**Kick-off: six-legged exploration robot with display stand**

A university space-robotics laboratory needs a six-legged planetary exploration robot as a test bed, with a stand to show it on. The laboratory studies what a rover does after a fall. We build one this year.

**What it must do**
- Walk on after overturning, whichever way up it lands, and roll on purpose.
- Walk at 30 mm/s on a level laboratory floor. It carries no payload.
- Find the position of its legs by itself after switch-on.
- Let a damaged leg be exchanged without opening the body.

**Limits**
- At most 700 mm across with the legs stretched, so that it can turn in the test bay.
- At most 7 kg with its stand, so that one person can carry both.
- Indoor use, dry and free of dust, 10 to 30 °C.

**Supply and control**
- Power comes by cable from the laboratory's 24 V DC bench supply, at most 150 W. That supply cannot absorb returned current.
- Commands come by cable from an RS-485 port.
- A stop button at the bench must cut the power to the legs while the electronics stay alive.

**The stand**
- It stands unfastened on a plinth 600 mm square.
- It holds the robot so that all six legs can run a walking cycle in the air without touching the plinth.
- It must not tip when a visitor pushes the middle of the body sideways with 15 N.
- People will pick the exhibit up by the robot's body, so the stand must come along.

**Our means**
Our shop prints plastics, grinds, mills, turns and assembles electronics. Regular suppliers cast, forge, mould, weld, cut gears, cut and bend sheet, heat-treat and coat.

---

## What "no right way up" asks of a leg

The stand takes about 1.7 kg of the 7 kg, which leaves 5.3 kg, or 52 N, for the robot.

- **Walking:** three feet carry 17.3 N each. With a foot 120 mm out from its hip, that is 2.1 N m.
- **Rolling:** two feet may carry 26 N each. Kept within 90 mm of the hip, that is 2.3 N m.
- **Sideways:** 26 N on the foot of a straight leg bends everything back to the body.

I set 2.5 N m rated at hip and knee, and 2 N m at the swivel. The gait must keep the feet inside these distances.

## Decisions

**1. One leg on each face of a cube.** Six legs in a flat ring leave the robot helpless on its edge. Six legs stretched out square to each other make an octahedron, which settles on three feet whichever way it lands. Each has three axes: a swivel along its root, a hip across it and a knee parallel to the hip. That makes 18 axes.

**2. Swivel motors point at the centre.** A 58 mm aluminium cube with three crossing 41 mm bores carries all six root units. Each 22 mm gearmotor ends 17.5 mm from the centre. Neighbours therefore clear each other by 17.5 − 11 = 6.5 mm in both directions.

**3. The leg hangs on its own bearings.** The sideways load gives 26 N × 230 mm = 6 N m at the root. The gearhead's shaft allows only 150 N across. A hub therefore turns on two 25 × 32 × 4 bearings, 14 mm apart, round the motor's sleeve. They share the moment as a couple of 430 N, to be checked against the bearing's sheet. The shaft only turns the hip cross through a key.

**4. Half a turn each way, with a stop.** The swivel's range is ±180°. A fixed lip and pin stop short of one turn in all. Here a lip on the hub runs 142° before it meets the tab of a loose ring. The ring then travels 45° until its slot ends on a key, so the stop lies at 187°. A slip ring would have to go round the motor, so the 16-core harness lies in a loose coil on the sleeve's neck instead. It is 370 mm long from clip to tie and needs an estimated 363 mm at the stop.

**5. Hip and knee motors lie in the links.** Set across a joint, motor and shaft would be 65 mm wide. Lengthwise they fit a 26 mm tube and drive through a bevel pair of 13 and 20 teeth. The motor gives 7.1 mN m × 401 × 0.63 × 20/13 × 0.9 = 2.5 N m, and 3.5 N m at the current limit. The swivel gets 6.7 mN m × 474 × 0.63 = 2 N m, and 3 N m at the limit. On three feet its axis leans 55° from upright, so it needs 2.1 N m × sin 55° = 1.7 N m.

At the peak the teeth pass 420 N, too much for an overhung pinion on a shaft that allows 150 N. The pinion's nose therefore runs in a bush in the link head. The tooth root then sees an estimated 370 MPa and the flank 1490 MPa, both still to be tested.

**6. Links as short as the motor allows.** The thigh's gearmotor ends 75.5 mm from the hip. The fork's 5 mm spigot starts at 77.5 mm, and its arms need 25.5 mm from tube end to knee, which makes 108 mm. The shank is 80 mm to the centre of the foot's ball. The tubes are 7075 with a 24 mm bore, which leaves 1 mm round the motor for its 0.6 mm ribbon. Sideways load stresses the thigh tube to about 12 MPa beside the ribbon's window.

**7. Arms off-centre at the joints.** Wheel, lug, arm and second lug lie side by side, so the two arms are 21.5 mm over all and set toward the wheel. Two 2 mm dowels 13 mm apart take the wheel's torque: 3.5 N m / 13 mm = 270 N each. The hip's cheeks are 5052 sheet, as one of them is bent. The knee's fork is milled from 7075.

**8. A drum with coned ends.** The shell is 160 mm across and 164 mm long. A plain cylinder's edge would stand 115 mm from the centre. The 45° cones bring it to 91 mm, so the feet need to lift the body less when it stands tilted. Two turned 6061 halves meet in a lap at mid-band.

**9. Two 24 V leads and one for data.** The stop button at the bench cuts the motors' lead only. Each leg has a driver board with three bridges limited to 0.33 A. Braking motors lift the rail until a clamp conducts at 31 to 36 V, so the logic converters are rated for 42 V. Potentiometers read hips and knees at once. Each swivel seeks a magnet with a Hall switch.

**10. A stand on one post.** The body's axis lies 326 mm up. Pointing straight down, the lowest foot stays 326 − 110 cos 32.5° − 201.5 = 32 mm over the plinth. A screw head in the seam keeps the body from rolling. Four jaws on the cones reach 12 mm over its axis and hold it down.

## Making one robot

One robot a year repays no moulds or dies.

- **Turned:** shells, posts, sleeves, hubs, spacers, caps, tubes, feet and pivot shafts. The pivots are hardened and ground.
- **Milled:** core, hip crosses, link heads, forks, saddle, struts, cradles and jaws. Inside corners carry the end mill's radius.
- **Laser-cut:** carriers, cheeks, stop rings, switch brackets and base plate. One cheek of each hip and the brackets are then bent, and the plate's edges are rounded on our mill.
- **Reamed together:** each gear cheek with its hip cross. They stay a marked set.
- **Boards:** etched and reflowed FR4.
- **Bought:** gearmotors, bearings, bushes, sensors, cable parts and screws. The bevel pairs are cut to order.

## Assembly and exchange of a leg

1. Build the stand without its jaws.
2. Assemble the six root units. Bolt four to the core, then the end two with the board carriers.
3. Coil and tie the harnesses, plug in the leads and close the shell round the cord grip.
4. Lay the body on the stand and fit the jaws.
5. Screw cheeks and wheel to each cross, then the cross to its hub.
6. Build each link with its motor, slide it into mesh, push in the pivot with its shim, lock it and fit the sensor board.
7. Tie the cable loops with each joint at its limit, zero the legs and test the stop circuit.

To exchange a leg, open the plugs at its hip, set the thigh straight and take out the cross's four screws, which then lie free beside it.

## Against the brief

| Target | Verdict |
|---|---|
| Walks any way up, rolls | To be tested; with its legs stretched out it settles on three feet |
| 30 mm/s | To be tested; 50°/s at an 80 mm lever moves a foot at 70 mm/s |
| Finds its legs | To be tested; the swivels must move to do so |
| Leg exchange | Met from the hip cross outward; missed for the swivel, as a damaged swivel still needs the shell opened. Question to the laboratory: is that acceptable? Root units that come out from outside would take a new shell, new board carriers and plugs within reach |
| 700 mm across | Met, 2 × 311.5 = 623 mm |
| 7 kg | To be tested on the scales; estimated at 6.0 kg |
| Indoor, dry, dust-free | Met; the joints have no seals, so sand is ruled out |
| 10 to 30 °C | Not shown yet; the shell shuts in six swivel motors and eight boards, and their heat at 30 °C has to be worked out before release |
| 24 V, 150 W | To be tested; at the limit 18 × 0.33 A × 24 V + 7 W = 150 W, with nothing to spare |
| No returned current | Open; braking lifts the supply itself to as much as 36 V. Its sheet must allow that, or the motors' lead needs a blocking diode. The braking energy that the clamp must bear is still to be summed |
| RS-485 port | To be tested; the port's clamp lets a discharge pass the transceiver's steady limits briefly |
| Stop button | To be tested; the motors have a lead of their own |
| Stands on the plinth | Met, the 300 mm plate stands askew and spans under 380 mm of the plinth's 600 mm |
| Walking cycle on the stand | Missed until the leads are tied; no foot reaches the plinth, but the post stops one lower hip short of its range, and that leg can sweep the hanging leads. They must be tied to the stand clear of the cycle. Where the ties sit, and how the laboratory's cables lead away from there, has to be tried out with the legs running |
| 15 N push | Met, 20 N: all legs reaching one way shift the mass by 36 mm, and (149 − 36) mm × 59 N / 326 mm = 20 N |
| Lifted by the body | To be tested; the jaws hold 40 − √(40² − 12²) = 1.8 mm a side, against 0.2 mm of play at their screws. With a reach of 7 mm over the axis it would be 0.6 mm, and the stand could drop. The end legs keep their room to fold, as a thigh bent square passes 110 − 13 − 84 = 13 mm outside the jaws |

Other trade-offs:
- There are no brakes. The drivers short the motors at rest, but not once the stop button has cut their bridges' supply, so the legs may then give way. Whether the gearheads alone hold the body must be tried; if they don't, the motors need brakes to hold it, or relays that short them so that it sinks slowly.
- The shells' 0.1 mm seam depends on posts faced to suit.
- Square edges on the base plate could cut a hand. They are rounded to 1 mm all round and the corners to 5 mm, which brings the tipping edge in from 150 to 149 mm.

Open points, not yet in the model that follows:
- The laboratory's answer on the swivels holds up its release, and so do the heat in the shell, the supply's sheet and the clamp's braking energy.
- The leads can be tied on the finished stand: out of the way before the legs are first zeroed there, and for good once the trial has shown where.

design.py (build123d, millimetres) builds the pieces and their assembly, and ends with product, the parts list, where each made piece names the folder of its shop programs. Its other words: bodies: what moves as one, the first standing still; joins: how the copies of a body hold; joints: a tree, each at 0 in the pose drawn; flexible: thin and springy; stops: copies that meet at the end of a range; couples: gears, screws, belts and cables; followers: pushed along until they touch; cables: drawn only; order: each copy with the way it comes from, and how far; show: about six seconds of the product at work; yearly: how many are made in a year; spec: the ratings, loads, sizes and flows of such a product; drives: what moves each axis; tools: tool points with their payload; tolerances: datums, sizes and fits that matter, by piece. Part 1 of 3:

FILE: design.py
"""Six-legged exploration robot with isotropic legs, on its display stand."""

import math
from collections import defaultdict, namedtuple
from functools import cache

from build123d import *


# ---------------------------------------------------------------- skeleton and pose
BODY_HEIGHT = 326
BODY_ROLL = 32.5  # first band leg, from upright
HIP_AT = 110  # body centre to hip axis
THIGH = 108
SHANK = 80  # knee axis to the centre of the ball
SWIVEL_RANGE, HIP_RANGE, KNEE_RANGE = 180, 90, 120  # to each side

Leg = namedtuple("Leg", "root swivel hip knee end")  # end: the carrier that holds its driver, 0 front, 1 rear
LEGS = [
    Leg(Rot(0, 0, 180), 29, 0, 96, 0),  # upper right
    Leg(Rot(0, 90, 180), 4, -31, -32, 0),  # lower right
    Leg(Rot(0, 180, 180), 11, -30, 47, 0),  # lower left
    Leg(Rot(0, 270, 0), 10, -52, 69, 1),  # upper left
    Leg(Rot(90, 0, 90), 33, -41, -42, 0),  # front
    Leg(Rot(-90, 0, 0), 12, 35, 25, 1),  # rear
]

# ---------------------------------------------------------------- shell (z from the seam toward its end)
SHELL_R = 80
BAND = 42
END_Z = 82
END_R = SHELL_R - (END_Z - BAND)  # 45 degree cone
SHELL_WALL, END_WALL = 2, 3
SEAM_GAP = 0.1
LAP, LAP_PLAY = 2.5, 0.05
ROOT_OPENING = 43  # clears the turning hub and its harness
POST_CIRCLE, POST_CLOCK, POST_D = 60, 45 - BODY_ROLL, 6
GRIP_HOLE, GRIP_ROLL = 11, 10.5  # the cord grip lies in the seam, so far from the bottom, and either shell draws off it
PEG_HOLE = 10.3  # in the seam, at the bottom: it takes the head of the saddle's screw, which keeps the body from rolling
FRONT_NOTCHES = [(BODY_ROLL - 180, PEG_HOLE), (BODY_ROLL - 180 - GRIP_ROLL, GRIP_HOLE)]  # (clock, width)
REAR_NOTCHES = [(90 - BODY_ROLL, PEG_HOLE), (90 - BODY_ROLL + GRIP_ROLL, GRIP_HOLE)]

# ---------------------------------------------------------------- gearmotor
# Four-stage high-torque planetary head (Faulhaber 22GPT HT class): 3.7 N m for good, 63 %, 150 N across and 140 N along its ball-raced shaft.
# Flat brushless motor (2214 BXT H class): 24 V, 6 W, 9.7 mN m for good, 7000 rpm, with Hall sensors and an eight-way ribbon.
MOTOR_D, GEARHEAD_L, MOTOR_L = 22, 41, 15
MOTOR_PILOT, MOTOR_PILOT_L = 15, 1
MOTOR_CIRCLE, MOTOR_ANGLES, MOTOR_THREAD = 19, range(30, 360, 60), 4
SHAFT_D, LINK_SHAFT_L, ROOT_SHAFT_L = 6, 9, 15  # ordered to these lengths, with a flat or a key
SHAFT_FLAT, SHAFT_FLAT_L = 2.5, 7.5  # flat: from the axis
KEY_W, KEY_TOP, KEY_L = 2, 3.8, 8  # DIN 6885 key 2 x 2
RIBBON_WAYS, RIBBON_PITCH, RIBBON_T, RIBBON_OUTLET = 8, 0.635, 0.6, GEARHEAD_L + 1.5  # outlet: behind the gearhead's face

# ---------------------------------------------------------------- core and root unit (z from the body's centre)
CORE_HALF, CORE_BORE = 29, 41
FLANGE_D, FLANGE_T, FLANGE_CIRCLE, FLANGE_PILOT_L = 54, 3.5, 47, 1.5
FLANGE_TOP = CORE_HALF + FLANGE_T
SLEEVE_D, SLEEVE_BORE, SLEEVE_END, SLEEVE_WALL = 27, 22.2, 76, 2.5
DRUM_D, DRUM_TO = 29, 56.5  # the sleeve's neck: the harness is wound on it, and the stop ring lies on its end
OUTLET_W, OUTLET_REACH, OUTLET_CORNER, OUTLET_TO = 10, 19, 3, FLANGE_TOP + 1  # passes the motor's ribbon and its plug through the flange
ROOT_MOTOR_FACE = SLEEVE_END - SLEEVE_WALL
ROOT_BEARING = (25, 32, 4)  # 6705: bore, outside, width
ROOT_BEARINGS_AT = (59, 73)
SPACER_BORE, SPACER_L = ROOT_BEARING[0] + 0.2, ROOT_BEARINGS_AT[1] - ROOT_BEARINGS_AT[0] - ROOT_BEARING[2]
CAP_SEAT, CAP_T, CAP_BORE = ROOT_BEARINGS_AT[1] + ROOT_BEARING[2], 2, 8.5
CAP_FROM = SLEEVE_END + 0.3  # the cap stays off the sleeve, so that it clamps the inner rings
HUB_D, HUB_FROM, HUB_TO, HUB_SHOULDER, HUB_CIRCLE = 40, 56, 81, 30, 36
GROOVE_W, GROOVE_FLOOR = 8, 16.8  # the harness's way along the hub
TIE_Z, TIE_W, TIE_T, TIE_HEAD, TIE_SEAT_W = 69, 2.5, 1, (3.5, 4.5, 4.5), 5  # its band lies flush in the hub
# The swivel's stop: a lip on the hub takes a loose ring along by its tab, until the ring's slot ends on a key in the sleeve.
SWIVEL_STOP, LIP_HALF, TAB_HALF = 187, 30, 8  # degrees to each side
RING_TRAVEL = SWIVEL_STOP - (180 - LIP_HALF - TAB_HALF)
RING_D, RING_BORE, RING_T, RING_SLOT_R = 33.2, SLEEVE_D + 0.2, 2, 14.8
LIP_BORE, HUB_FACE = 34, DRUM_TO + RING_T + 0.2
STOP_KEY_FLOOR, STOP_KEY_FROM = 12.6, ROOT_BEARINGS_AT[0] - KEY_L
# The home switch sees a magnet in the hub at the swivel's zero. It is sought at a fifth of the current limit; at the stop the search turns back.
HOME_Z, HOME_CLOCK, HOME_GAP, HOME_D, HOME_L, HOME_PITCH = 62, 190, 1.5, 4, 15, 0.5  # the switch reaches 4
MAGNET_D, MAGNET_L, GLUE_PLAY = 3, 2, 0.05
NUT_FLATS, NUT_T = 7, 2
BRACKET_T, BRACKET_R, BRACKET_W, BRACKET_FOOT = 1, 28, 10, 6  # R: to the inside of its upright; foot: width of its arc
BRACKET_ANGLES, CLIP_ANGLE = (135, 225), 315  # the flange screws that hold them
CLIP_T, CLIP_W, CLIP_REACH = 0.4, 6, 6  # P-clip at the coil's fixed end; reach: screw to cable
HARNESS_D = 3.5  # 16 cores of AWG 30, each 0.56 across
PILOT_PLAY, BEARING_PLAY, SEAT_PRESS, LEAD_IN = 0.04, 0.01, 0.02, 0.3

# ---------------------------------------------------------------- carriers and boards
CARRIER_D, CARRIER_T, CARRIER_BORE = 155, 2, 41
CARRIER_TOP = FLANGE_TOP + CARRIER_T
CARRIER_NOTCH = (50, 12, 3)  # across the bore, for the leads and the tie's head: length, width, corner
WINDOW_D, WINDOW_R = 22, 61
RELIEF = (42, 16, 4)  # window under each board: length, width, corner
BOARD_SIZE, BOARD_HOLES, BOARD_T, BOARD_CORNER, BOARD_R = (60, 32), (53, 25), 1.6, 2, 52
STANDOFF_D, STANDOFF_L = 4.2, 6
POST_L = END_Z - END_WALL - CARRIER_TOP  # faced to suit, so that the shells seat on the posts with their rims just apart

# ---------------------------------------------------------------- hip cross (z from the body's centre)
CROSS_R, CROSS_ARM, CROSS_T = 21, 10, 4
CROSS_PILOT_L = 1.5
CROSS_FILLET = 2.6  # inside corners take the end mill
CROSS_TOP = HUB_TO + CROSS_T
BLOCK_X, BLOCK_H = 10, 5.5
CHEEK_SCREW_X, CHEEK_SCREW_Z = 6.5, CROSS_TOP + 2.8
DOWEL_D, DOWEL_L = 2.5, 6  # with the gear cheek's foot on the cross, it backs the screws against the hip's torque
CHEEK_FLOAT = 0.2  # the cranked cheek lines itself up on the pivot before its screws are tightened

# ---------------------------------------------------------------- hip and knee (y along the pivot, z along the link)
ARM_T, ARM_HALF, DISC_R = 2.5, 5, 9
GEAR_ARM_Y, BOARD_ARM_Y = 10.5, 6  # inner faces of the two arms, at -y and +y
GEAR_CHEEK_FLARE, CRANKED_CHEEK_FLARE = 10, 27  # the board arm has no disc: its narrow end passes the pinion
CRANK_Z, CRANK_ANGLE, CRANK_RADIUS = -18.4, 30, 2.5  # the cranked cheek's first bend
LUG_R, LUG_FLARE, LUG_HALF = 7, 18, 9.5
MID_LUG, OUTER_LUG = (-3.5, 3.5), (9, 13.5)
SHOULDER_Z, SHOULDER_HALF, SHOULDER_SLOPE = 11, 8.5, 31  # between the lugs: it stops the hip's cheek at 96 degrees and the knee's arm at 121
HEAD_FLANGE, TUBE_FROM, SPIGOT_L = 12.5, 15.5, 4
HEAD_FILLET = 4.2  # inside corners take the end mill
LINK_MOTOR_FACE = TUBE_FROM + SPIGOT_L
MOTOR_SCREW_SEAT, MOTOR_SCREW_ROOM = HEAD_FLANGE + 2, 4.2
# At 2.5 and 3.5 N m the teeth pass 300 and 420 N: 260 and 370 MPa in the pinion's root, 1260 and 1490 MPa on its flank.
# The pinion is straddled: at the peak its nose puts 360 N on a bush, and the gearhead takes 90 N across and 105 N along its shaft.
MODULE, PINION_TEETH, WHEEL_TEETH, FACE_WIDTH, PRESSURE_ANGLE, BACKLASH = 1, 13, 20, 3.9, 25, 0.08
PINION_HUB_D, PINION_END = 10, LINK_MOTOR_FACE - MOTOR_PILOT_L - 0.5
PINION_FLOOR = LINK_MOTOR_FACE - LINK_SHAFT_L  # of its blind bore, which seats on the shaft's end
NOSE_D, NOSE_FROM, NOSE_L = 4, 3.1, 3  # its plain PTFE-lined bush, ISO 3547
NOSE_PLAY = 0.4  # end room at the nose's tip and at its collar, so that the motor's screws never clamp the pinion
PINION_ROOM = NOSE_FROM + NOSE_L
PINION_ROOM_D, PINION_ROOM_TO = 10.2, 9.2  # the pocket widens from its floor along the teeth
PIVOT_D, COLLAR_D, COLLAR_L, PIVOT_STUB, PIVOT_SHORT, PIVOT_FLAT = 4, 7, 0.8, 3, 0.2, 1.5
RUN_OUT_D, RUN_OUT_W = 3.7, 1  # groove for the grinding wheel's corner at the collar
BUSH_SEAT, BUSH_L, BUSH_FLANGE, BUSH_PRESS, FLANGE_SEAT = 5.5, 4, (9, 0.75), 0.03, 9.5  # flanged PTFE-lined bush, ISO 3547
SHIM_D, SHIM_T, END_PLAY = 8, 0.2, 0.05  # DIN 988, chosen from 0.1 to 0.3 to set the backlash
MESH_IN = 0.7  # the link comes in so far out of mesh, for the bush's flange to pass the wheel's teeth
DIMPLE_D, CONE_TIP, LOCK_SCREW_L = 1.8, 0.5, 6  # seat of the cone-point screw that locks the pivot along and about its axis
WHEEL_HUB_D, WHEEL_CIRCLE, WHEEL_SET_Y, WHEEL_CLOCK = 17, 7.5, 8.8, -100
WHEEL_PIN_D, WHEEL_PIN_L, WHEEL_PIN_CIRCLE = 2, 5, 13  # two dowels centre the wheel on its arm and take the torque, 270 N each at the peak
WHEEL_PIN_PLAY = 0.02  # they are pressed into the wheel, and are a slip fit in the arm
PIN_WAY = 2.5  # lets the fork's dowel holes be reamed from the board arm's side, in one set-up with the pivot's
JOINT_BOARD_T, JOINT_BOARD_R, JOINT_BOARD_END, JOINT_BOARD_BORE = 1, 9, 17, 8.6
JOINT_SCREW_X, JOINT_SCREW_Z = 5.6, 13.6
POT_SIZE, POT_ROTOR = (12, 11, 2.1), 6  # hollow-shaft potentiometer, Murata SV01

# ---------------------------------------------------------------- tubes, fork and foot
TUBE_D = 26
TUBE_BORE = 24  # leaves 1 round the gearmotor, for its ribbon and the knee's cores
RIBBON_WINDOW, RIBBON_Z = (10, 7, 1.5), 27  # along, across, corner; it passes the ribbon's plug edgewise
THIGH_TUBE_TO = 82.5
NEAR_SCREW_IN, FAR_SCREW_IN = 2.2, 2.5  # from the tube's ends
SLOT_W, SLOT_FROM, SLOT_TO = 3.5, 70, 76.5
SHANK_HOLE_Z, NOTCH_L = 72, 4.5
FORK_FLANGE_T, FORK_BLANK_D, FORK_SPIGOT_L = 1.5, 33, 5
FORK_FILLET, FORK_ROOT = 2.7, 2  # inside corners take the end mills
FORK_SEAT = THIGH_TUBE_TO - THIGH
FORK_FLOOR = FORK_SEAT + FORK_FLANGE_T
FORK_HOLLOW = 17
BALL_D = 27
FOOT_SKIRT, FOOT_SCREW_Z = 4, 78  # the gearmotor ends 0.5 short of the skirt

# ---------------------------------------------------------------- stand
PLATE_SIDE, PLATE_T, PLATE_TURN = 300, 5, 18
PLATE_CORNER, PLATE_EDGE = 5, 1  # rounded all round, so that it cuts no hand
STAND_POST_D = 12
SADDLE_W, SADDLE_T, SADDLE_LIP = 36, 8, 1.5
SADDLE_TOP = BODY_HEIGHT - SHELL_R
SADDLE_BOTTOM = SADDLE_TOP - SADDLE_T
PEG_SEAT, PEG_ROOM = SADDLE_TOP - 2, 11  # the head of the saddle's screw stands 4 proud
LEAD_NOTCH = 14  # in the saddle's side, for the cord grip
LEAD_NOTCH_X = -SHELL_R * math.tan(math.radians(GRIP_ROLL))
CRADLE_HALF, CRADLE_T, CRADLE_Y, CRADLE_BOTTOM, CRADLE_TOP = 50, 6, 78, 268, 314  # the jaws reach as far over the body's axis as the top lies under it
CRADLE_HOLLOW = 319  # centre of its hollow, which stays clear of the shell
CRADLE_BEVEL = 4.5  # room for the cone
STAND_SCREW_X, CRADLE_SCREW_Z, STRUT_SEAT = 14, 272.5, 45.5
SPARE_HOLE = (39, 279)
JAW_H, JAW_SCREW_X = 2 * (BODY_HEIGHT - CRADLE_TOP), 45.5
JAW_BEVEL = END_Z - CRADLE_Y
STRUT = [(BAND, SADDLE_BOTTOM), (BAND + 6, SADDLE_BOTTOM), (CRADLE_Y, CRADLE_BOTTOM),
         (CRADLE_Y, CRADLE_BOTTOM + 11), (BAND + CRADLE_BOTTOM + 11 - SADDLE_TOP, CRADLE_BOTTOM + 11), (BAND, SADDLE_TOP)]  # the cone lies on its slope

# ---------------------------------------------------------------- screws and holes
# Screws go in with medium thread locker; the foot's have a nylon patch, and the cheeks' are class 12.9.
PITCH = {1.6: 0.35, 2: 0.4, 2.5: 0.45, 3: 0.5, 6: 1}
CLEARANCE = {2: 2.2, 2.5: 2.7, 3: 3.4, 6: 6.6}
HEX_KEY = {2: 1.5, 2.5: 2, 3: 2.5, 6: 5}
CAP_HEAD = {2: 3.8, 2.5: 4.5, 3: 5.5, 6: 10}
BUTTON_HEAD = (5.7, 1.65, 2)  # M3: across, high, key
PAN_HEAD = {2: (4, 1.6), 2.5: (5, 2.1), 3: (5.6, 2.4)}
SUNK_HEAD = 2.24  # ISO 10642, times the thread
DRILL_POINT = 0.3  # times the drill
UP, DOWN = (0, 0, 1), (0, 0, -1)
STANDING = (Align.CENTER, Align.CENTER, Align.MIN)
HANGING = (Align.CENTER, Align.CENTER, Align.MAX)

Drilling = namedtuple("Drilling", "spots d depth tap tap_depth countersink ream pitch", defaults=(0, 0, 0, 0, 0))  # spots: (mouth, direction)


def polar(r, angle, *rest):
    return (r * math.cos(math.radians(angle)), r * math.sin(math.radians(angle)), *rest)


def quarters(first=45):
    return [first + 90 * k for k in range(4)]


def bolt_circle(d, z, along=DOWN, angles=quarters()):
    return [(polar(d / 2, a, z), along) for a in angles]


def radial(d, z, angles=quarters()):
    return [(polar(d / 2, a, z), polar(-1, a, 0)) for a in angles]


def tapped(spots, size, thread, depth=None):
    return Drilling(spots, round(size - PITCH[size], 2), depth or thread + 2 * PITCH[size], size, thread)


def sunk(spots, size, depth):
    return Drilling(spots, CLEARANCE[size], depth, countersink=round(SUNK_HEAD * size, 2))


def mouth(spot):
    """The place of a screw in that hole: z points out of it."""
    return Location(Plane(origin=spot[0], z_dir=-Vector(spot[1])))


def wheel_spots(y, circle=WHEEL_CIRCLE, angles=quarters(WHEEL_CLOCK + 45)):
    """Places on the face at y of an arm, pointing into it."""
    return [((x, y, z), (0, -math.copysign(1, y), 0)) for z, x in (polar(circle / 2, a) for a in angles)]


def pin_spots(y):
    return wheel_spots(y, WHEEL_PIN_CIRCLE, (WHEEL_CLOCK + 90, WHEEL_CLOCK - 90))


CORE_FACES = [leg.root for leg in LEGS]
CORE_HOLES = tapped(bolt_circle(FLANGE_CIRCLE, CORE_HALF), 3, 7.5)
SHELL_HOLES = [sunk(bolt_circle(POST_CIRCLE, END_Z, angles=quarters(-POST_CLOCK)), 3, END_WALL + 1)]
SLEEVE_HOLES = [Drilling(bolt_circle(FLANGE_CIRCLE, CORE_HALF, UP), CLEARANCE[3], FLANGE_T + 1),
                Drilling(bolt_circle(MOTOR_CIRCLE, SLEEVE_END, angles=MOTOR_ANGLES), CLEARANCE[2], SLEEVE_WALL + 0.5)]
CAP_HOLES = [sunk(bolt_circle(MOTOR_CIRCLE, CAP_SEAT + CAP_T, angles=MOTOR_ANGLES), 2, CAP_T + 1.5)]
MAGNET_HOLE = Drilling(radial(HUB_D, HOME_Z, [HOME_CLOCK]), MAGNET_D + GLUE_PLAY, MAGNET_L)
HUB_HOLES = [tapped(bolt_circle(HUB_CIRCLE, HUB_TO), 2, 5), MAGNET_HOLE]
CHEEK_SPOTS = [((x, side * GEAR_ARM_Y, CHEEK_SCREW_Z), (0, -side, 0)) for side in (-1, 1) for x in (-CHEEK_SCREW_X, CHEEK_SCREW_X)]
CROSS_HOLES = [sunk(bolt_circle(HUB_CIRCLE, CROSS_TOP), 2, CROSS_T + 0.5), tapped(CHEEK_SPOTS, 2.5, 6.5),
               Drilling([((0, -GEAR_ARM_Y, CHEEK_SCREW_Z), (0, 1, 0))], DOWEL_D - 0.2, 4.5, ream=DOWEL_D - SEAT_PRESS / 2)]
DOWEL_HOLE = Drilling([((0, -GEAR_ARM_Y - ARM_T, CHEEK_SCREW_Z - HIP_AT), (0, 1, 0))], DOWEL_D - 0.2, ARM_T + 1.5, ream=DOWEL_D)
WHEEL_HOLES = sunk(wheel_spots(-GEAR_ARM_Y - ARM_T), 2, ARM_T + 0.5)
WHEEL_PIN_HOLES = Drilling(pin_spots(-GEAR_ARM_Y - ARM_T), WHEEL_PIN_D - 0.1, ARM_T + 1, ream=WHEEL_PIN_D + WHEEL_PIN_PLAY)
PIN_WAYS = Drilling(pin_spots(BOARD_ARM_Y + ARM_T), PIN_WAY, BOARD_ARM_Y + ARM_T + GEAR_ARM_Y - 1.5)
PIVOT_HOLE = Drilling([((0, BOARD_ARM_Y + ARM_T, 0), (0, -1, 0))], 3.8, ARM_T + 1.5, ream=PIVOT_D + BEARING_PLAY)
CHEEK_FOOT = [Drilling([((x, side * (GEAR_ARM_Y + ARM_T), CHEEK_SCREW_Z - HIP_AT), (0, -side, 0)) for x in (-CHEEK_SCREW_X, CHEEK_SCREW_X)],
                       CLEARANCE[2.5], ARM_T + 0.5) for side in (-1, 1)]
GEAR_CHEEK_HOLES, CRANKED_CHEEK_HOLES = [CHEEK_FOOT[0], WHEEL_HOLES, WHEEL_PIN_HOLES, DOWEL_HOLE], [CHEEK_FOOT[1], PIVOT_HOLE]
HEAD_MOTOR_HOLES = Drilling(bolt_circle(MOTOR_CIRCLE, MOTOR_SCREW_SEAT, UP, MOTOR_ANGLES[::2]), CLEARANCE[2], LINK_MOTOR_FACE - MOTOR_SCREW_SEAT + 0.5)
HEAD_BOARD_HOLES = tapped([((x, OUTER_LUG[1], JOINT_SCREW_Z), (0, -1, 0)) for x in (-JOINT_SCREW_X, JOINT_SCREW_X)], 2, 3.6, 4.3)
HEAD_TUBE_HOLES = tapped(radial(TUBE_BORE, TUBE_FROM + NEAR_SCREW_IN), 2, 5.4)
FORK_TUBE_HOLES = tapped(radial(TUBE_BORE, FORK_SEAT - FAR_SCREW_IN), 2, 4.4)
NEAR_TUBE_HOLES = Drilling(radial(TUBE_D, TUBE_FROM + NEAR_SCREW_IN), CLEARANCE[2], 1.5)
FAR_TUBE_HOLES = Drilling(radial(TUBE_D, THIGH_TUBE_TO - FAR_SCREW_IN), CLEARANCE[2], 1.5)
FOOT_PIN_HOLES = Drilling(radial(TUBE_D, FOOT_SCREW_Z, (90, 270)), 1.7, 1.5)
SHANK_END_HOLES = Drilling(radial(TUBE_D, SHANK_HOLE_Z), SLOT_W, 1.5)
FOOT_HOLES = [tapped(radial(TUBE_BORE, FOOT_SCREW_Z, (90, 270)), 1.6, 4)]
PLATE_HOLES = [sunk([((0, 0, 0), UP)], 6, PLATE_T + 1)]
STAND_XS = (-STAND_SCREW_X, STAND_SCREW_X)
SADDLE_SCREW_Z = SADDLE_BOTTOM + SADDLE_T / 2
SADDLE_HOLE = Drilling([((0, 0, PEG_SEAT), DOWN)], CLEARANCE[6], SADDLE_T)
SADDLE_END_HOLES = tapped([((x, side * BAND, SADDLE_SCREW_Z), (0, -side, 0)) for side in (-1, 1) for x in STAND_XS], 3, 8)
STRUT_FOOT_HOLES = Drilling([((x, BAND, SADDLE_SCREW_Z), (0, 1, 0)) for x in STAND_XS], CLEARANCE[3], 10)
STRUT_TOP_HOLES = tapped([((x, CRADLE_Y, CRADLE_SCREW_Z), (0, -1, 0)) for x in STAND_XS], 3, 12)
STRUT_COUNTERBORE, STRUT_BORE_L = 6, 10
CRADLE_HOLES = sunk([((x, CRADLE_Y + CRADLE_T, z), (0, -1, 0)) for x, z in (
    *((x, CRADLE_SCREW_Z) for x in STAND_XS), SPARE_HOLE, (-SPARE_HOLE[0], SPARE_HOLE[1]))], 3, CRADLE_T + 0.5)
CRADLE_TOP_HOLES = tapped([((x, CRADLE_Y + CRADLE_T / 2, CRADLE_TOP), DOWN) for x in (-JAW_SCREW_X, JAW_SCREW_X)], 3, 7.5)
JAW_HOLE = Drilling([((JAW_SCREW_X, CRADLE_Y + CRADLE_T / 2, JAW_H / 2), DOWN)], CLEARANCE[3], JAW_H + 0.5)
POST_THREAD, STAND_POST_THREAD = tapped([], 3, 7), tapped([], 6, 17)

# ---------------------------------------------------------------- turned outlines, as (radius, z)
SHELL_INSIDE = SHELL_R - SHELL_WALL
INNER_BAND = round(BAND - SHELL_WALL * math.tan(math.radians(22.5)), 1)
LAP_R = SHELL_R - SHELL_WALL / 2
RIM = SEAM_GAP / 2


def shell_outside(lip):
    start = [(LAP_R - LAP_PLAY - LEAD_IN, -LAP), (LAP_R - LAP_PLAY, LEAD_IN - LAP), (LAP_R - LAP_PLAY, RIM)] if lip else []
    return [*start, (SHELL_R - 0.2, RIM), (SHELL_R, RIM + 0.2), (SHELL_R, BAND), (END_R, END_Z)]


def shell_inside(lip):
    start = [(SHELL_INSIDE + LEAD_IN, -LAP), (SHELL_INSIDE, LEAD_IN - LAP)] if lip else [(LAP_R, RIM), (LAP_R, LAP + 0.3), (SHELL_INSIDE, LAP + 0.3)]
    floor = END_Z - END_WALL
    return [*start, (SHELL_INSIDE, INNER_BAND), (SHELL_INSIDE - (floor - INNER_BAND), floor), (ROOT_OPENING / 2, floor), (ROOT_OPENING / 2, END_Z)]


def shaft_end(d, z, way):
    """A chamfered end of a shaft at z; way is the direction in which the shaft goes on."""
    return [(d / 2 - LEAD_IN, z), (d / 2, z + way * LEAD_IN)]


def bore_end(d, z, way):
    return [(d / 2 + LEAD_IN, z), (d / 2, z + way * LEAD_IN)]


JOURNAL_D, SPIGOT_D = ROOT_BEARING[0] - BEARING_PLAY, TUBE_BORE - PILOT_PLAY
SLEEVE_FROM = CORE_HALF - FLANGE_PILOT_L
SLEEVE_TOP = [*shaft_end(JOURNAL_D, SLEEVE_END, -1), (JOURNAL_D / 2, ROOT_BEARINGS_AT[0]), (SLEEVE_D / 2, ROOT_BEARINGS_AT[0]),
              (SLEEVE_D / 2, DRUM_TO), (DRUM_D / 2, DRUM_TO), (DRUM_D / 2, FLANGE_TOP + 0.5), (DRUM_D / 2 + 0.5, FLANGE_TOP),
              *shaft_end(FLANGE_D, FLANGE_TOP, -1), (FLANGE_D / 2, CORE_HALF)]
SLEEVE_FOOT = [*shaft_end(CORE_BORE - PILOT_PLAY, SLEEVE_FROM, 1), ((CORE_BORE - PILOT_PLAY) / 2, CORE_HALF), (FLANGE_D / 2, CORE_HALF)]
SLEEVE_INSIDE = [*bore_end(SLEEVE_BORE, SLEEVE_FROM, 1), (SLEEVE_BORE / 2, ROOT_MOTOR_FACE), (MOTOR_PILOT / 2, ROOT_MOTOR_FACE),
                 *bore_end(MOTOR_PILOT, SLEEVE_END, -1)[::-1]]
SEAT_R = (ROOT_BEARING[1] - SEAT_PRESS) / 2  # N7
HUB_TOP_SEAT = [*bore_end(2 * SEAT_R, HUB_TO, -1), (SEAT_R, ROOT_BEARINGS_AT[1]), (HUB_SHOULDER / 2, ROOT_BEARINGS_AT[1])]
HUB_LOW_SEAT = [(LIP_BORE / 2, HUB_FROM), (LIP_BORE / 2, HUB_FACE), *bore_end(2 * SEAT_R, HUB_FACE, 1),
                (SEAT_R, ROOT_BEARINGS_AT[0] + ROOT_BEARING[2]), (HUB_SHOULDER / 2, ROOT_BEARINGS_AT[0] + ROOT_BEARING[2])]
TIE_SEAT = [(HUB_D / 2 - depth, TIE_Z + side * TIE_SEAT_W / 2) for depth, side in ((0, -1), (TIE_T, -1), (TIE_T, 1), (0, 1))]
CAP_PILOT_R = (ROOT_BEARING[0] - PILOT_PLAY) / 2
CAP_OUTSIDE = [(CAP_PILOT_R - 0.1, CAP_FROM), (CAP_PILOT_R, CAP_FROM + 0.1), (CAP_PILOT_R, CAP_SEAT), (SLEEVE_D / 2, CAP_SEAT), (SLEEVE_D / 2, CAP_SEAT + CAP_T)]
CROSS_ENVELOPE = [*shaft_end(2 * SEAT_R - PILOT_PLAY, HUB_TO - CROSS_PILOT_L, 1), (SEAT_R - PILOT_PLAY / 2, HUB_TO), (CROSS_R + 1, HUB_TO), (CROSS_R + 1, CROSS_TOP + BLOCK_H)]
CROSS_BORE = SHAFT_D + 0.02
KEYWAY_TOP = KEY_TOP + 0.2
HEAD_BLANK_D = 34
HEAD_BLANK = [*shaft_end(SPIGOT_D, LINK_MOTOR_FACE, -1), (SPIGOT_D / 2, TUBE_FROM), (HEAD_BLANK_D / 2, TUBE_FROM), (HEAD_BLANK_D / 2, -LUG_R)]
HEAD_POCKET = [*bore_end(MOTOR_PILOT, LINK_MOTOR_FACE, -1), (MOTOR_PILOT / 2, PINION_ROOM_TO), (PINION_ROOM_D / 2, PINION_ROOM)]
NOSE_SEAT = [*bore_end(BUSH_SEAT, PINION_ROOM, -1), (BUSH_SEAT / 2, NOSE_FROM), (0, NOSE_FROM)]
FORK_FROM = FORK_SEAT - FORK_SPIGOT_L
FORK_BLANK = [*shaft_end(SPIGOT_D, FORK_FROM, 1), (SPIGOT_D / 2, FORK_SEAT), (TUBE_D / 2, FORK_SEAT), (TUBE_D / 2, FORK_FLOOR),
              (FORK_BLANK_D / 2, FORK_FLOOR + (FORK_BLANK_D - TUBE_D) / 2), (FORK_BLANK_D / 2, DISC_R)]
FORK_POCKET = [(FORK_HOLLOW / 2, FORK_FROM), (FORK_HOLLOW / 2, FORK_SEAT - 0.5), (0, FORK_SEAT - 0.5)]
FOOT_FROM = SHANK - FOOT_SKIRT
FOOT_OUTSIDE = [*shaft_end(SPIGOT_D, FOOT_FROM, 1), (SPIGOT_D / 2, SHANK), (BALL_D / 2, SHANK)]
PIVOT_FROM, COLLAR_TO = PIVOT_SHORT - GEAR_ARM_Y, OUTER_LUG[1] + COLLAR_L
PIVOT_TO, PIVOT_FIT, RUN_OUT_FROM = COLLAR_TO + PIVOT_STUB, PIVOT_D - BEARING_PLAY, OUTER_LUG[1] - RUN_OUT_W
PIVOT_JOURNAL = [*shaft_end(PIVOT_FIT, PIVOT_FROM, 1), (PIVOT_FIT / 2, OUTER_LUG[1]), (COLLAR_D / 2, OUTER_LUG[1]), (COLLAR_D / 2, COLLAR_TO)]
PIVOT_END = [*shaft_end(PIVOT_D - PILOT_PLAY, PIVOT_TO, -1), ((PIVOT_D - PILOT_PLAY) / 2, COLLAR_TO), (COLLAR_D / 2, COLLAR_TO)]


# ================================================================ features that many pieces share
def turned(*outline, mode=Mode.ADD):
    """Revolves an outline of (radius, z) about z."""
    with BuildSketch(Plane.XZ) as section:
        with BuildLine():
            Polyline(*dict.fromkeys(outline), close=True)
        make_face()
    revolve(section.sketch, Axis.Z, mode=mode)


def drilled(*drillings):
    """Cuts holes, with their drill points, threads and countersinks."""
    for hole in drillings:
        r = (hole.ream or hole.d) / 2
        with Locations(*[mouth(spot) for spot in hole.spots]):
            Cylinder(r, hole.depth, align=HANGING, mode=Mode.SUBTRACT)
            with Locations((0, 0, -hole.depth)):
                Cone(0, r, DRILL_POINT * hole.d, align=HANGING, mode=Mode.SUBTRACT)
            if hole.tap:
                Cylinder(hole.tap / 2, hole.tap_depth, align=HANGING, mode=Mode.SUBTRACT)
            if hole.countersink:
                Cone(r / 2, hole.countersink / 2, (hole.countersink - r) / 2, align=HANGING, mode=Mode.SUBTRACT)


def across(y):
    """The plane at y, drawn in (x, z); its normal points to -y."""
    return Plane.XZ.offset(-y)


def sector(r, first, last):
    """A slice of a disc, anticlockwise from first to last."""
    with BuildSketch() as wedge:
        with BuildLine():
            rim = CenterArc((0, 0), r, first, last - first)
            Polyline(rim @ 1, (0, 0), rim @ 0)
        make_face()
    return wedge.sketch


def flared(r, flare, half, foot):
    """A round end about the origin, whose sides flare to that half width and then run straight down to the foot."""
    with BuildSketch() as outline:
        with BuildLine():
            crown = CenterArc((0, 0), r, flare, 180 - 2 * flare)
            shoulder = -(half - (crown @ 0).X) / math.tan(math.radians(flare)) + (crown @ 0).Y
            Polyline(crown @ 1, (-half, shoulder), (-half, foot), (half, foot), (half, shoulder), crown @ 0)
        make_face()
    return outline.sketch


def inside_corners(outline):
    """The vertices at which an outline turns into the material."""
    face, found = outline.faces()[0], []
    for vertex in face.outer_wire().vertices():
        probes = [Vector(vertex) + Vector(*polar(0.05, 15 * k + 4)) for k in range(24)]
        if sum(face.is_inside(p) for p in probes) > 13:
            found.append(vertex)
    return found


# ================================================================ body
def shell_half(lip, notches):
    with BuildPart() as shell:
        turned(*shell_outside(lip), *shell_inside(lip)[::-1])
        for plane in (Plane.XZ, Plane.YZ):
            with BuildSketch(plane):
                Circle(ROOT_OPENING / 2)
            extrude(amount=SHELL_R + 1, both=True, mode=Mode.SUBTRACT)
        for clock, width in notches:
            with BuildSketch(Plane.YZ.rotated((0, 0, clock))):
                with Locations((0, -width / 2)):
                    SlotOverall(2 * width, width, rotation=90)
            extrude(amount=SHELL_R + 1, mode=Mode.SUBTRACT)
        drilled(*SHELL_HOLES)
    return shell.part


@cache
def make_front_shell():
    return shell_half(True, FRONT_NOTCHES)


@cache
def make_rear_shell():
    return shell_half(False, REAR_NOTCHES)


@cache
def make_core():
    with BuildPart() as core:
        Box(2 * CORE_HALF, 2 * CORE_HALF, 2 * CORE_HALF)
        for plane in (Plane.XY, Plane.XZ, Plane.YZ):
            with BuildSketch(plane):
                Circle(CORE_BORE / 2)
            extrude(amount=CORE_HALF, both=True, mode=Mode.SUBTRACT)
        with Locations(*[face * Pos(0, 0, CORE_HALF) for face in CORE_FACES]):
            Cone(CORE_BORE / 2 - LEAD_IN, CORE_BORE / 2 + LEAD_IN, 2 * LEAD_IN, align=HANGING, mode=Mode.SUBTRACT)
        drilled(CORE_HOLES._replace(spots=[(at(face, *p), way(face, *d)) for face in CORE_FACES for p, d in CORE_HOLES.spots]))
    return core.part


def board_bays():
    """The four places of boards on a carrier: x along the board, y outward."""
    return [Rot(0, 0, a) * Pos(0, BOARD_R) for a in quarters(0)]


def board_holes():
    return [(i * BOARD_HOLES[0] / 2, j * BOARD_HOLES[1] / 2) for i in (-1, 1) for j in (-1, 1)]


STANDOFF_HOLES = Drilling([(tuple((bay * Pos(x, y, CARRIER_T)).position), DOWN) for bay in board_bays() for x, y in board_holes()],
                          STANDOFF_D - 0.2, CARRIER_T + 1.5, ream=STANDOFF_D)


@cache
def carrier_outline():
    with BuildSketch() as outline:
        Circle(CARRIER_D / 2)
        Circle(CARRIER_BORE / 2, mode=Mode.SUBTRACT)
        for angle in (0, 90):
            RectangleRounded(*CARRIER_NOTCH, rotation=angle, mode=Mode.SUBTRACT)
        with PolarLocations(WINDOW_R, 4, 45):
            Circle(WINDOW_D / 2, mode=Mode.SUBTRACT)
        with Locations(*board_bays()):
            RectangleRounded(*RELIEF, mode=Mode.SUBTRACT)
        for circle, first in ((FLANGE_CIRCLE, 45), (POST_CIRCLE, -POST_CLOCK)):
            with PolarLocations(circle / 2, 4, first):
                Circle(CLEARANCE[3] / 2, mode=Mode.SUBTRACT)
    return outline.sketch


@cache
def make_carrier():
    outline = carrier_outline()
    with BuildPart() as carrier:
        extrude(outline, CARRIER_T)
        drilled(STANDOFF_HOLES)
    return carrier.part


def pillar(d, length, thread):
    with BuildPart() as post:
        turned((0, 0), *shaft_end(d, 0, 1), *shaft_end(d, length, -1)[::-1], (0, length))
        drilled(thread._replace(spots=[((0, 0, 0), UP), ((0, 0, length), DOWN)]))
    return post.part


@cache
def make_shell_post():
    return pillar(POST_D, POST_L, POST_THREAD)


@cache
def body_board_outline():
    with BuildSketch() as outline:
        RectangleRounded(*BOARD_SIZE, BOARD_CORNER)
        with Locations(*board_holes()):
            Circle(CLEARANCE[2.5] / 2, mode=Mode.SUBTRACT)
    return outline.sketch


@cache
def make_body_board():  # driver, power and controller boards share this outline
    outline = body_board_outline()
    with BuildPart() as board:
        extrude(outline, BOARD_T)
    return board.part


# ================================================================ root unit
@cache
def outlet_outline():
    with BuildSketch() as outline:
        with Locations((OUTLET_REACH, 0)):
            RectangleRounded(OUTLET_REACH - OUTLET_CORNER, OUTLET_W, OUTLET_CORNER, align=(Align.MAX, Align.CENTER))
    return outline.sketch


@cache
def make_root_sleeve():
    outlet = outlet_outline()
    with BuildPart() as sleeve:
        turned(*SLEEVE_TOP, *SLEEVE_FOOT[::-1], *SLEEVE_INSIDE)
        extrude(Pos(0, 0, SLEEVE_FROM) * outlet, OUTLET_TO - SLEEVE_FROM, mode=Mode.SUBTRACT)
        with BuildSketch(Plane.YZ.offset(STOP_KEY_FLOOR)):  # keyseat DIN 6885, 2 wide, open toward the bearing
            SlotCenterPoint((0, ROOT_BEARINGS_AT[0]), (0, STOP_KEY_FROM), KEY_W)
        extrude(amount=KEY_W, mode=Mode.SUBTRACT)
        drilled(*SLEEVE_HOLES)
    return sleeve.part


@cache
def make_root_hub():
    beside_lip = sector(HUB_D, LIP_HALF, 360 - LIP_HALF)
    with BuildPart() as hub:
        turned((HUB_D / 2, HUB_FROM), *TIE_SEAT, (HUB_D / 2, HUB_TO), *HUB_TOP_SEAT, *HUB_LOW_SEAT[::-1])
        extrude(Pos(0, 0, HUB_FROM) * beside_lip, HUB_FACE - HUB_FROM, mode=Mode.SUBTRACT)
        with Locations((GROOVE_FLOOR, 0, HUB_FROM)):
            Box(GROOVE_W, GROOVE_W, HUB_TO - HUB_FROM, align=(Align.MIN, Align.CENTER, Align.MIN), mode=Mode.SUBTRACT)
        drilled(*HUB_HOLES)
    return hub.part


@cache
def stop_ring_outline():
    tab, travel = sector(HUB_D / 2, 180 - TAB_HALF, 180 + TAB_HALF), sector(RING_D, -RING_TRAVEL, RING_TRAVEL)
    with BuildSketch() as slot:
        add(travel)
        for side in (-1, 1):  # its ends lie flat on the key
            Rectangle(RING_D, KEY_W, rotation=side * RING_TRAVEL, align=(Align.MIN, Align.CENTER))
        Circle(RING_SLOT_R, mode=Mode.INTERSECT)
    with BuildSketch() as outline:
        Circle(RING_D / 2)
        add(tab)
        Circle(RING_BORE / 2, mode=Mode.SUBTRACT)
        add(slot.sketch, mode=Mode.SUBTRACT)
    return outline.sketch


@cache
def make_stop_ring():
    outline = stop_ring_outline()
    with BuildPart() as ring:
        extrude(outline, RING_T)
    return ring.part


SWITCH_HEIGHT = HOME_Z - FLANGE_TOP
BRACKET_H = SWITCH_HEIGHT + BRACKET_W / 2


@cache
def bracket_foot(reach):
    """An arc between two flange screws, with a tongue toward +x."""
    first, last = (angle - HOME_CLOCK for angle in BRACKET_ANGLES)
    with BuildSketch() as outline:
        with BuildLine(mode=Mode.PRIVATE) as middle:
            CenterArc((0, 0), FLANGE_CIRCLE / 2, first, last - first)
        SlotArc(middle.wire(), BRACKET_FOOT)
        with Locations((FLANGE_CIRCLE / 2, 0)):
            Rectangle(reach - FLANGE_CIRCLE / 2, BRACKET_W, align=(Align.MIN, Align.CENTER))
    return outline.sketch


BRACKET_HOLES = Drilling(bolt_circle(FLANGE_CIRCLE, BRACKET_T, angles=[angle - HOME_CLOCK for angle in BRACKET_ANGLES]), CLEARANCE[3], BRACKET_T + 0.5)
SWITCH_SLOT = (HOME_D + 0.2 + CARRIER_T, HOME_D + 0.2)  # on the end units the bracket stands higher, on the carrier


@cache
def make_switch_bracket():
    foot = bracket_foot(BRACKET_R - BRACKET_T)
    with BuildPart() as bracket:
        extrude(foot, BRACKET_T)
        with BuildSketch(Plane.XZ):
            with BuildLine():
                middle = BRACKET_R + BRACKET_T / 2
                FilletPolyline((BRACKET_R - 2 * BRACKET_T, BRACKET_T / 2), (middle, BRACKET_T / 2), (middle, BRACKET_H), radius=1.5 * BRACKET_T)
            trace(line_width=BRACKET_T)
        extrude(amount=BRACKET_W / 2, both=True)
        with BuildSketch(Plane.YZ.offset(BRACKET_R)):
            with Locations((0, SWITCH_HEIGHT - CARRIER_T / 2)):
                SlotOverall(*SWITCH_SLOT, rotation=90)
        extrude(amount=BRACKET_T, mode=Mode.SUBTRACT)
        drilled(BRACKET_HOLES)
    return bracket.part


@cache
def make_bearing_spacer():  # between the inner rings, faced to match the hub's shoulder
    with BuildPart() as spacer:
        turned((SLEEVE_D / 2, 0), (SLEEVE_D / 2, SPACER_L), *bore_end(SPACER_BORE, SPACER_L, -1), (SPACER_BORE / 2, 0))
    return spacer.part


@cache
def make_bearing_cap():
    with BuildPart() as cap:
        turned(*CAP_OUTSIDE, (CAP_BORE / 2, CAP_SEAT + CAP_T), (CAP_BORE / 2, CAP_FROM))
        drilled(*CAP_HOLES)
    return cap.part


# ================================================================ hip yoke
@cache
def cross_outline():
    with BuildSketch() as outline:
        Rectangle(2 * BLOCK_X, 2 * GEAR_ARM_Y)
        for angle in (45, -45):
            Rectangle(2 * CROSS_R + 2, CROSS_ARM, rotation=angle)
        Circle(CROSS_R, mode=Mode.INTERSECT)
        fillet(inside_corners(outline), CROSS_FILLET)
    return outline.sketch


@cache
def make_hip_cross():
    outline = cross_outline()
    with BuildPart() as cross:
        extrude(Pos(0, 0, HUB_TO - CROSS_PILOT_L) * outline, CROSS_PILOT_L + CROSS_T)
        with Locations((0, 0, CROSS_TOP)):
            Box(2 * BLOCK_X, 2 * GEAR_ARM_Y, BLOCK_H, align=STANDING)
        turned(*CROSS_ENVELOPE, (CROSS_BORE / 2, CROSS_TOP + BLOCK_H), *bore_end(CROSS_BORE, HUB_TO - CROSS_PILOT_L, 1)[::-1], mode=Mode.INTERSECT)
        with Locations((KEYWAY_TOP / 2, 0, CROSS_TOP)):  # keyway DIN 6885, 2 wide
            Box(KEYWAY_TOP, KEY_W, 4 * BLOCK_H, mode=Mode.SUBTRACT)
        drilled(*CROSS_HOLES)
    return cross.part


def gear_cheek_outline():
    """In (x, z) about the hip axis."""
    return flared(DISC_R, GEAR_CHEEK_FLARE, BLOCK_X, CROSS_TOP - HIP_AT)


def cranked_cheek_outline(longer=0):
    """In (x, z) about the hip axis; longer: added at the foot."""
    return flared(ARM_HALF, CRANKED_CHEEK_FLARE, BLOCK_X, CROSS_TOP - HIP_AT + CHEEK_FLOAT - longer)


@cache
def make_gear_cheek():
    outline = gear_cheek_outline()
    with BuildPart() as cheek:
        extrude(across(-GEAR_ARM_Y) * outline, ARM_T)
        drilled(*GEAR_CHEEK_HOLES)
    return cheek.part


CRANK_RUN = (GEAR_ARM_Y - BOARD_ARM_Y) / math.tan(math.radians(CRANK_ANGLE))


@cache
def make_cranked_cheek():
    outline = cranked_cheek_outline()
    with BuildPart() as cheek:
        with BuildSketch(Plane.YZ):
            with BuildLine():
                low, high = GEAR_ARM_Y + ARM_T / 2, BOARD_ARM_Y + ARM_T / 2
                FilletPolyline((low, CROSS_TOP - HIP_AT - 1), (low, CRANK_Z), (high, CRANK_Z + CRANK_RUN), (high, DISC_R + 1), radius=CRANK_RADIUS + ARM_T / 2)
            trace(line_width=ARM_T)
        extrude(amount=BLOCK_X + 1, both=True)
        extrude(across(2 * GEAR_ARM_Y) * outline, 2 * GEAR_ARM_Y, mode=Mode.INTERSECT)
        drilled(*CRANKED_CHEEK_HOLES)
    return cheek.part


# ================================================================ thigh and shank
HEAD_PAD_FROM = MID_LUG[1]
SHOULDER_RISE = (TUBE_D / 2 - SHOULDER_HALF) * math.tan(math.radians(SHOULDER_SLOPE))
SHOULDER = [(-TUBE_D / 2, SHOULDER_Z + SHOULDER_RISE), (-SHOULDER_HALF, SHOULDER_Z), (SHOULDER_HALF, SHOULDER_Z), (TUBE_D / 2, SHOULDER_Z + SHOULDER_RISE)]


def lug_outline(half=LUG_HALF, length=HEAD_FLANGE):
    """In (x, z) about the joint's axis; it flares to pass the pinion on both sides."""
    return Rot(0, 0, 180) * flared(LUG_R, LUG_FLARE, half, -length)


@cache
def head_flange_outline():
    with BuildSketch() as outline:
        Circle(TUBE_D / 2)
        with Locations((0, HEAD_PAD_FROM)):
            Rectangle(2 * LUG_HALF, OUTER_LUG[1] - HEAD_PAD_FROM, align=(Align.CENTER, Align.MIN))
        fillet(inside_corners(outline), HEAD_FILLET)
    return outline.sketch

@cache
def make_link_head():
    flange, lugs = head_flange_outline(), lug_outline()
    with BuildPart() as head:
        turned((0, LINK_MOTOR_FACE), *HEAD_BLANK[:3], (0, TUBE_FROM))
        extrude(Pos(0, 0, HEAD_FLANGE) * flange, TUBE_FROM - HEAD_FLANGE)
        extrude(across(OUTER_LUG[1]) * lugs, OUTER_LUG[1] - MID_LUG[0])
        with BuildSketch(across(OUTER_LUG[0])):  # slot for the board arm
            Polygon(*SHOULDER[::-1], (-TUBE_D / 2, -LUG_R), (TUBE_D / 2, -LUG_R), align=None)
        extrude(amount=OUTER_LUG[0] - MID_LUG[1], mode=Mode.SUBTRACT)
        turned((0, LINK_MOTOR_FACE), *HEAD_POCKET, *NOSE_SEAT, mode=Mode.SUBTRACT)
        with Locations(Pos(0, OUTER_LUG[1]) * Rot(-90, 0, 0)):  # seats of the two bushes, H7, reamed in line
            Cylinder(BUSH_SEAT / 2, OUTER_LUG[1] - MID_LUG[0], align=HANGING, mode=Mode.SUBTRACT)
            Cylinder(FLANGE_SEAT / 2, BUSH_FLANGE[1] + SHIM_T, align=HANGING, mode=Mode.SUBTRACT)
        with Locations(*[seat for seat, _ in HEAD_MOTOR_HOLES.spots]):
            Cylinder(MOTOR_SCREW_ROOM / 2, MOTOR_SCREW_SEAT + LUG_R, align=HANGING, mode=Mode.SUBTRACT)
        drilled(HEAD_MOTOR_HOLES, HEAD_BOARD_HOLES, HEAD_TUBE_HOLES)
    return head.part


@cache
def fork_outline(end_r):
    """An arm in (x, z) about the knee axis, with the flange that it stands on."""
    with BuildSketch() as outline:
        Circle(end_r)
        Rectangle(2 * ARM_HALF, -FORK_FLOOR, align=(Align.CENTER, Align.MAX))
        with Locations((0, FORK_FLOOR)):
            Rectangle(FORK_BLANK_D + 6, 8, align=(Align.CENTER, Align.MAX))
        fillet(inside_corners(outline), FORK_FILLET)
    return outline.sketch


@cache
def make_knee_fork():
    gear_arm, board_arm = fork_outline(DISC_R), fork_outline(ARM_HALF)
    with BuildPart() as fork:
        extrude(across(0) * gear_arm, FORK_BLANK_D)
        extrude(across(FORK_BLANK_D) * board_arm, FORK_BLANK_D)
        turned(*FORK_BLANK, (0, DISC_R), *FORK_POCKET[::-1], mode=Mode.INTERSECT)
        with BuildSketch(Plane.YZ):
            with Locations((-GEAR_ARM_Y - ARM_T, FORK_FLOOR)):
                Rectangle(GEAR_ARM_Y, 2 * FORK_BLANK_D, align=(Align.MAX, Align.MIN))
            for near, far in ((-GEAR_ARM_Y, BOARD_ARM_Y), (BOARD_ARM_Y + ARM_T, FORK_BLANK_D)):
                with Locations((near, FORK_FLOOR)):
                    RectangleRounded(far - near, 2 * FORK_BLANK_D, FORK_ROOT, align=(Align.MIN, Align.MIN))
        extrude(amount=FORK_BLANK_D, both=True, mode=Mode.SUBTRACT)
        drilled(WHEEL_HOLES, WHEEL_PIN_HOLES, PIN_WAYS, PIVOT_HOLE, FORK_TUBE_HOLES)
    return fork.part


def tube(end, slot_from, slot_to, *holes):
    with BuildPart() as link:
        turned((TUBE_D / 2, TUBE_FROM), (TUBE_D / 2, end), *bore_end(TUBE_BORE, end, -1), *bore_end(TUBE_BORE, TUBE_FROM, 1)[::-1])
        for angle in (45, -45):
            with BuildSketch(Plane.YZ.rotated((0, 0, angle))):
                with Locations((0, (slot_from + slot_to) / 2)):
                    SlotOverall(slot_to - slot_from, SLOT_W, rotation=90)
            extrude(amount=TUBE_D, both=True, mode=Mode.SUBTRACT)
        with BuildSketch(across(TUBE_D)):
            with Locations((0, RIBBON_Z)):
                RectangleRounded(*RIBBON_WINDOW, rotation=90)
        extrude(amount=TUBE_D, mode=Mode.SUBTRACT)
        drilled(*holes)
    return link.part


@cache
def make_thigh_tube():
    return tube(THIGH_TUBE_TO, SLOT_FROM, SLOT_TO, NEAR_TUBE_HOLES, FAR_TUBE_HOLES)


@cache
def make_shank_tube():
    return tube(SHANK, SHANK - NOTCH_L, SHANK + NOTCH_L, NEAR_TUBE_HOLES, FOOT_PIN_HOLES, SHANK_END_HOLES)


@cache
def make_foot():
    with BuildPart() as foot:
        with Locations((0, 0, SHANK)):
            Sphere(BALL_D / 2, arc_size1=0, align=STANDING)
        turned((0, FOOT_FROM), *FOOT_OUTSIDE[:3], (0, SHANK))
        drilled(*FOOT_HOLES)
    return foot.part


@cache
def make_pivot_shaft():  # along z, which lies on the joint's y; the sensor's flat lies along the straight leg, the middle of its travel
    with BuildPart() as shaft:
        turned((0, PIVOT_FROM), *PIVOT_JOURNAL, *PIVOT_END[::-1], (0, PIVOT_TO))
        turned(*[(d / 2, z) for d, z in ((RUN_OUT_D, RUN_OUT_FROM), (COLLAR_D, RUN_OUT_FROM), (COLLAR_D, OUTER_LUG[1]), (RUN_OUT_D, OUTER_LUG[1]))], mode=Mode.SUBTRACT)
        with Locations((0, PIVOT_FLAT, COLLAR_TO)):
            Box(PIVOT_D, PIVOT_D, PIVOT_STUB, align=(Align.CENTER, Align.MIN, Align.MIN), mode=Mode.SUBTRACT)
        with Locations(mouth(((PIVOT_D / 2, 0, -WHEEL_SET_Y), (-1, 0, 0)))):
            Cone(0, DIMPLE_D / 2, DIMPLE_D / 2, align=HANGING, mode=Mode.SUBTRACT)
    return shaft.part


@cache
def joint_board_outline():
    """x as on the link; -y runs along the link."""
    with BuildSketch() as outline:
        Circle(JOINT_BOARD_R)
        Rectangle(2 * JOINT_BOARD_R, JOINT_BOARD_END, align=(Align.CENTER, Align.MAX))
        fillet(outline.vertices().group_by(Axis.Y)[0], BOARD_CORNER)
        Circle(JOINT_BOARD_BORE / 2, mode=Mode.SUBTRACT)
        with Locations((-JOINT_SCREW_X, -JOINT_SCREW_Z), (JOINT_SCREW_X, -JOINT_SCREW_Z)):
            Circle(CLEARANCE[2] / 2, mode=Mode.SUBTRACT)
    return outline.sketch


@cache
def make_joint_board():
    outline = joint_board_outline()
    with BuildPart() as board:
        extrude(outline, JOINT_BOARD_T)
    return board.part


# ================================================================ stand
@cache
def plate_outline():
    with BuildSketch() as outline:
        RectangleRounded(PLATE_SIDE, PLATE_SIDE, PLATE_CORNER)
    return outline.sketch


@cache
def make_base_plate():
    outline = plate_outline()
    with BuildPart() as plate:
        extrude(outline, PLATE_T)
        rims = plate.edges().group_by(Axis.Z)
        fillet([*rims[0], *rims[-1]], PLATE_EDGE)
        drilled(*PLATE_HOLES)
    return plate.part


@cache
def make_stand_post():
    return pillar(STAND_POST_D, SADDLE_BOTTOM - PLATE_T, STAND_POST_THREAD)


@cache
def saddle_outline():
    with BuildSketch() as outline:
        Rectangle(SADDLE_W, 2 * BAND)
        SlotCenterPoint((LEAD_NOTCH_X - SADDLE_W / 2, 0), (LEAD_NOTCH_X, 0), LEAD_NOTCH, mode=Mode.SUBTRACT)
    return outline.sketch


@cache
def make_saddle():
    outline = saddle_outline()
    with BuildPart() as saddle:
        extrude(Pos(0, 0, SADDLE_BOTTOM) * outline, SADDLE_T + SADDLE_LIP)
        with Locations(Pos(0, 0, BODY_HEIGHT) * Rot(90, 0, 0)):  # the bed for the shell's band
            Cylinder(SHELL_R, 2 * BAND, mode=Mode.SUBTRACT)
        with Locations((0, 0, PEG_SEAT)):
            Cylinder(PEG_ROOM / 2, SADDLE_T, align=STANDING, mode=Mode.SUBTRACT)
        drilled(SADDLE_HOLE, SADDLE_END_HOLES)
    return saddle.part


@cache
def make_strut():
    with BuildPart() as strut:
        with BuildSketch(Plane.YZ):
            Polygon(*STRUT, align=None)
        extrude(amount=SADDLE_W / 2, both=True)
        with Locations(*[Pos(x, STRUT_SEAT, SADDLE_SCREW_Z) * Rot(-90, 0, 0) for x in STAND_XS]):
            Cylinder(STRUT_COUNTERBORE / 2, STRUT_BORE_L, align=STANDING, mode=Mode.SUBTRACT)
        drilled(STRUT_FOOT_HOLES, STRUT_TOP_HOLES)
    return strut.part


@cache
def cradle_outline():
    with BuildSketch() as outline:
        with Locations((0, CRADLE_BOTTOM)):
            Rectangle(2 * CRADLE_HALF, CRADLE_TOP - CRADLE_BOTTOM, align=(Align.CENTER, Align.MIN))
        with Locations((0, CRADLE_HOLLOW)):
            Circle(END_R, mode=Mode.SUBTRACT)
    return outline.sketch


@cache
def make_cradle():
    outline = cradle_outline()
    with BuildPart() as cradle:
        extrude(across(CRADLE_Y + CRADLE_T) * outline, CRADLE_T)
        with Locations(Pos(0, CRADLE_Y, CRADLE_HOLLOW) * Rot(-90, 0, 0)):
            Cone(END_R + CRADLE_BEVEL, END_R, CRADLE_BEVEL, align=STANDING, mode=Mode.SUBTRACT)
        drilled(CRADLE_HOLES, CRADLE_TOP_HOLES)
    return cradle.part


@cache
def jaw_outline():
    """In (x, z) about the body's axis."""
    with BuildSketch() as outline:
        Rectangle(CRADLE_HALF, JAW_H, align=(Align.MIN, Align.CENTER))
        Circle(END_R, mode=Mode.SUBTRACT)
    return outline.sketch


@cache
def make_jaw():  # its hollow seat is pushed onto the shell's cone and reaches over the equator, so that it holds the body down
    outline = jaw_outline()
    with BuildPart() as jaw:
        extrude(across(CRADLE_Y + CRADLE_T) * outline, CRADLE_T)
        with Locations(Pos(0, CRADLE_Y) * Rot(-90, 0, 0)):
            Cone(END_R + JAW_BEVEL, END_R, JAW_BEVEL, align=STANDING, mode=Mode.SUBTRACT)
        drilled(JAW_HOLE)
    return jaw.part


# ================================================================ bought parts
def screw_shank(d, length, top=0, pitch=None):
    tip = 0.6 * (pitch or PITCH[d])
    return [(d / 2, top), (d / 2, tip - length), (d / 2 - tip, -length), (0, -length)]


def hex_socket(key, top, depth):
    with BuildSketch(Plane.XY.offset(top)) as socket:
        RegularPolygon(key / 2, 6, major_radius=False)
    extrude(socket.sketch, -depth, mode=Mode.SUBTRACT)


@cache
def make_cap_screw(d, length):  # ISO 4762
    with BuildPart() as screw:
        r = CAP_HEAD[d] / 2
        turned((0, d), (r - d / 12, d), (r, 0.9 * d), (r, 0), *screw_shank(d, length))
        hex_socket(HEX_KEY[d], d, 0.55 * d)
    return screw.part


@cache
def make_button_screw(length):  # ISO 7380, M3
    across_head, high, key = BUTTON_HEAD
    with BuildPart() as screw:
        turned((0, high), (0.2 * across_head, high), (0.455 * across_head, 0.4 * high), (across_head / 2, 0.15 * high), (across_head / 2, 0), *screw_shank(3, length))
        hex_socket(key, high, 0.65 * high)
    return screw.part


@cache
def make_sunk_screw(d, length):  # ISO 10642
    with BuildPart() as screw:
        turned((0, 0), (SUNK_HEAD * d / 2, 0), *screw_shank(d, length, (1 - SUNK_HEAD) * d / 2))
        hex_socket(0.65 * d, 0, 0.44 * d)
    return screw.part


@cache
def make_pan_screw(d, length):  # ISO 7045
    across_head, high = PAN_HEAD[d]
    with BuildPart() as screw:
        turned((0, high), (across_head / 2, high), (across_head / 2, 0), *screw_shank(d, length))
        fillet(screw.edges().sort_by(Axis.Z)[-1], 0.55 * high)
        with BuildSketch(Plane.XY.offset(high)):
            for angle in (0, 90):
                Rectangle(d, d / 5, rotation=angle)
        extrude(amount=-0.55 * high, mode=Mode.SUBTRACT)
    return screw.part


@cache
def make_set_screw(d, length):  # ISO 4026
    with BuildPart() as screw:
        turned((0, 0), *screw_shank(d, length))
        hex_socket(0.45 * d, 0, 0.39 * length)
    return screw.part
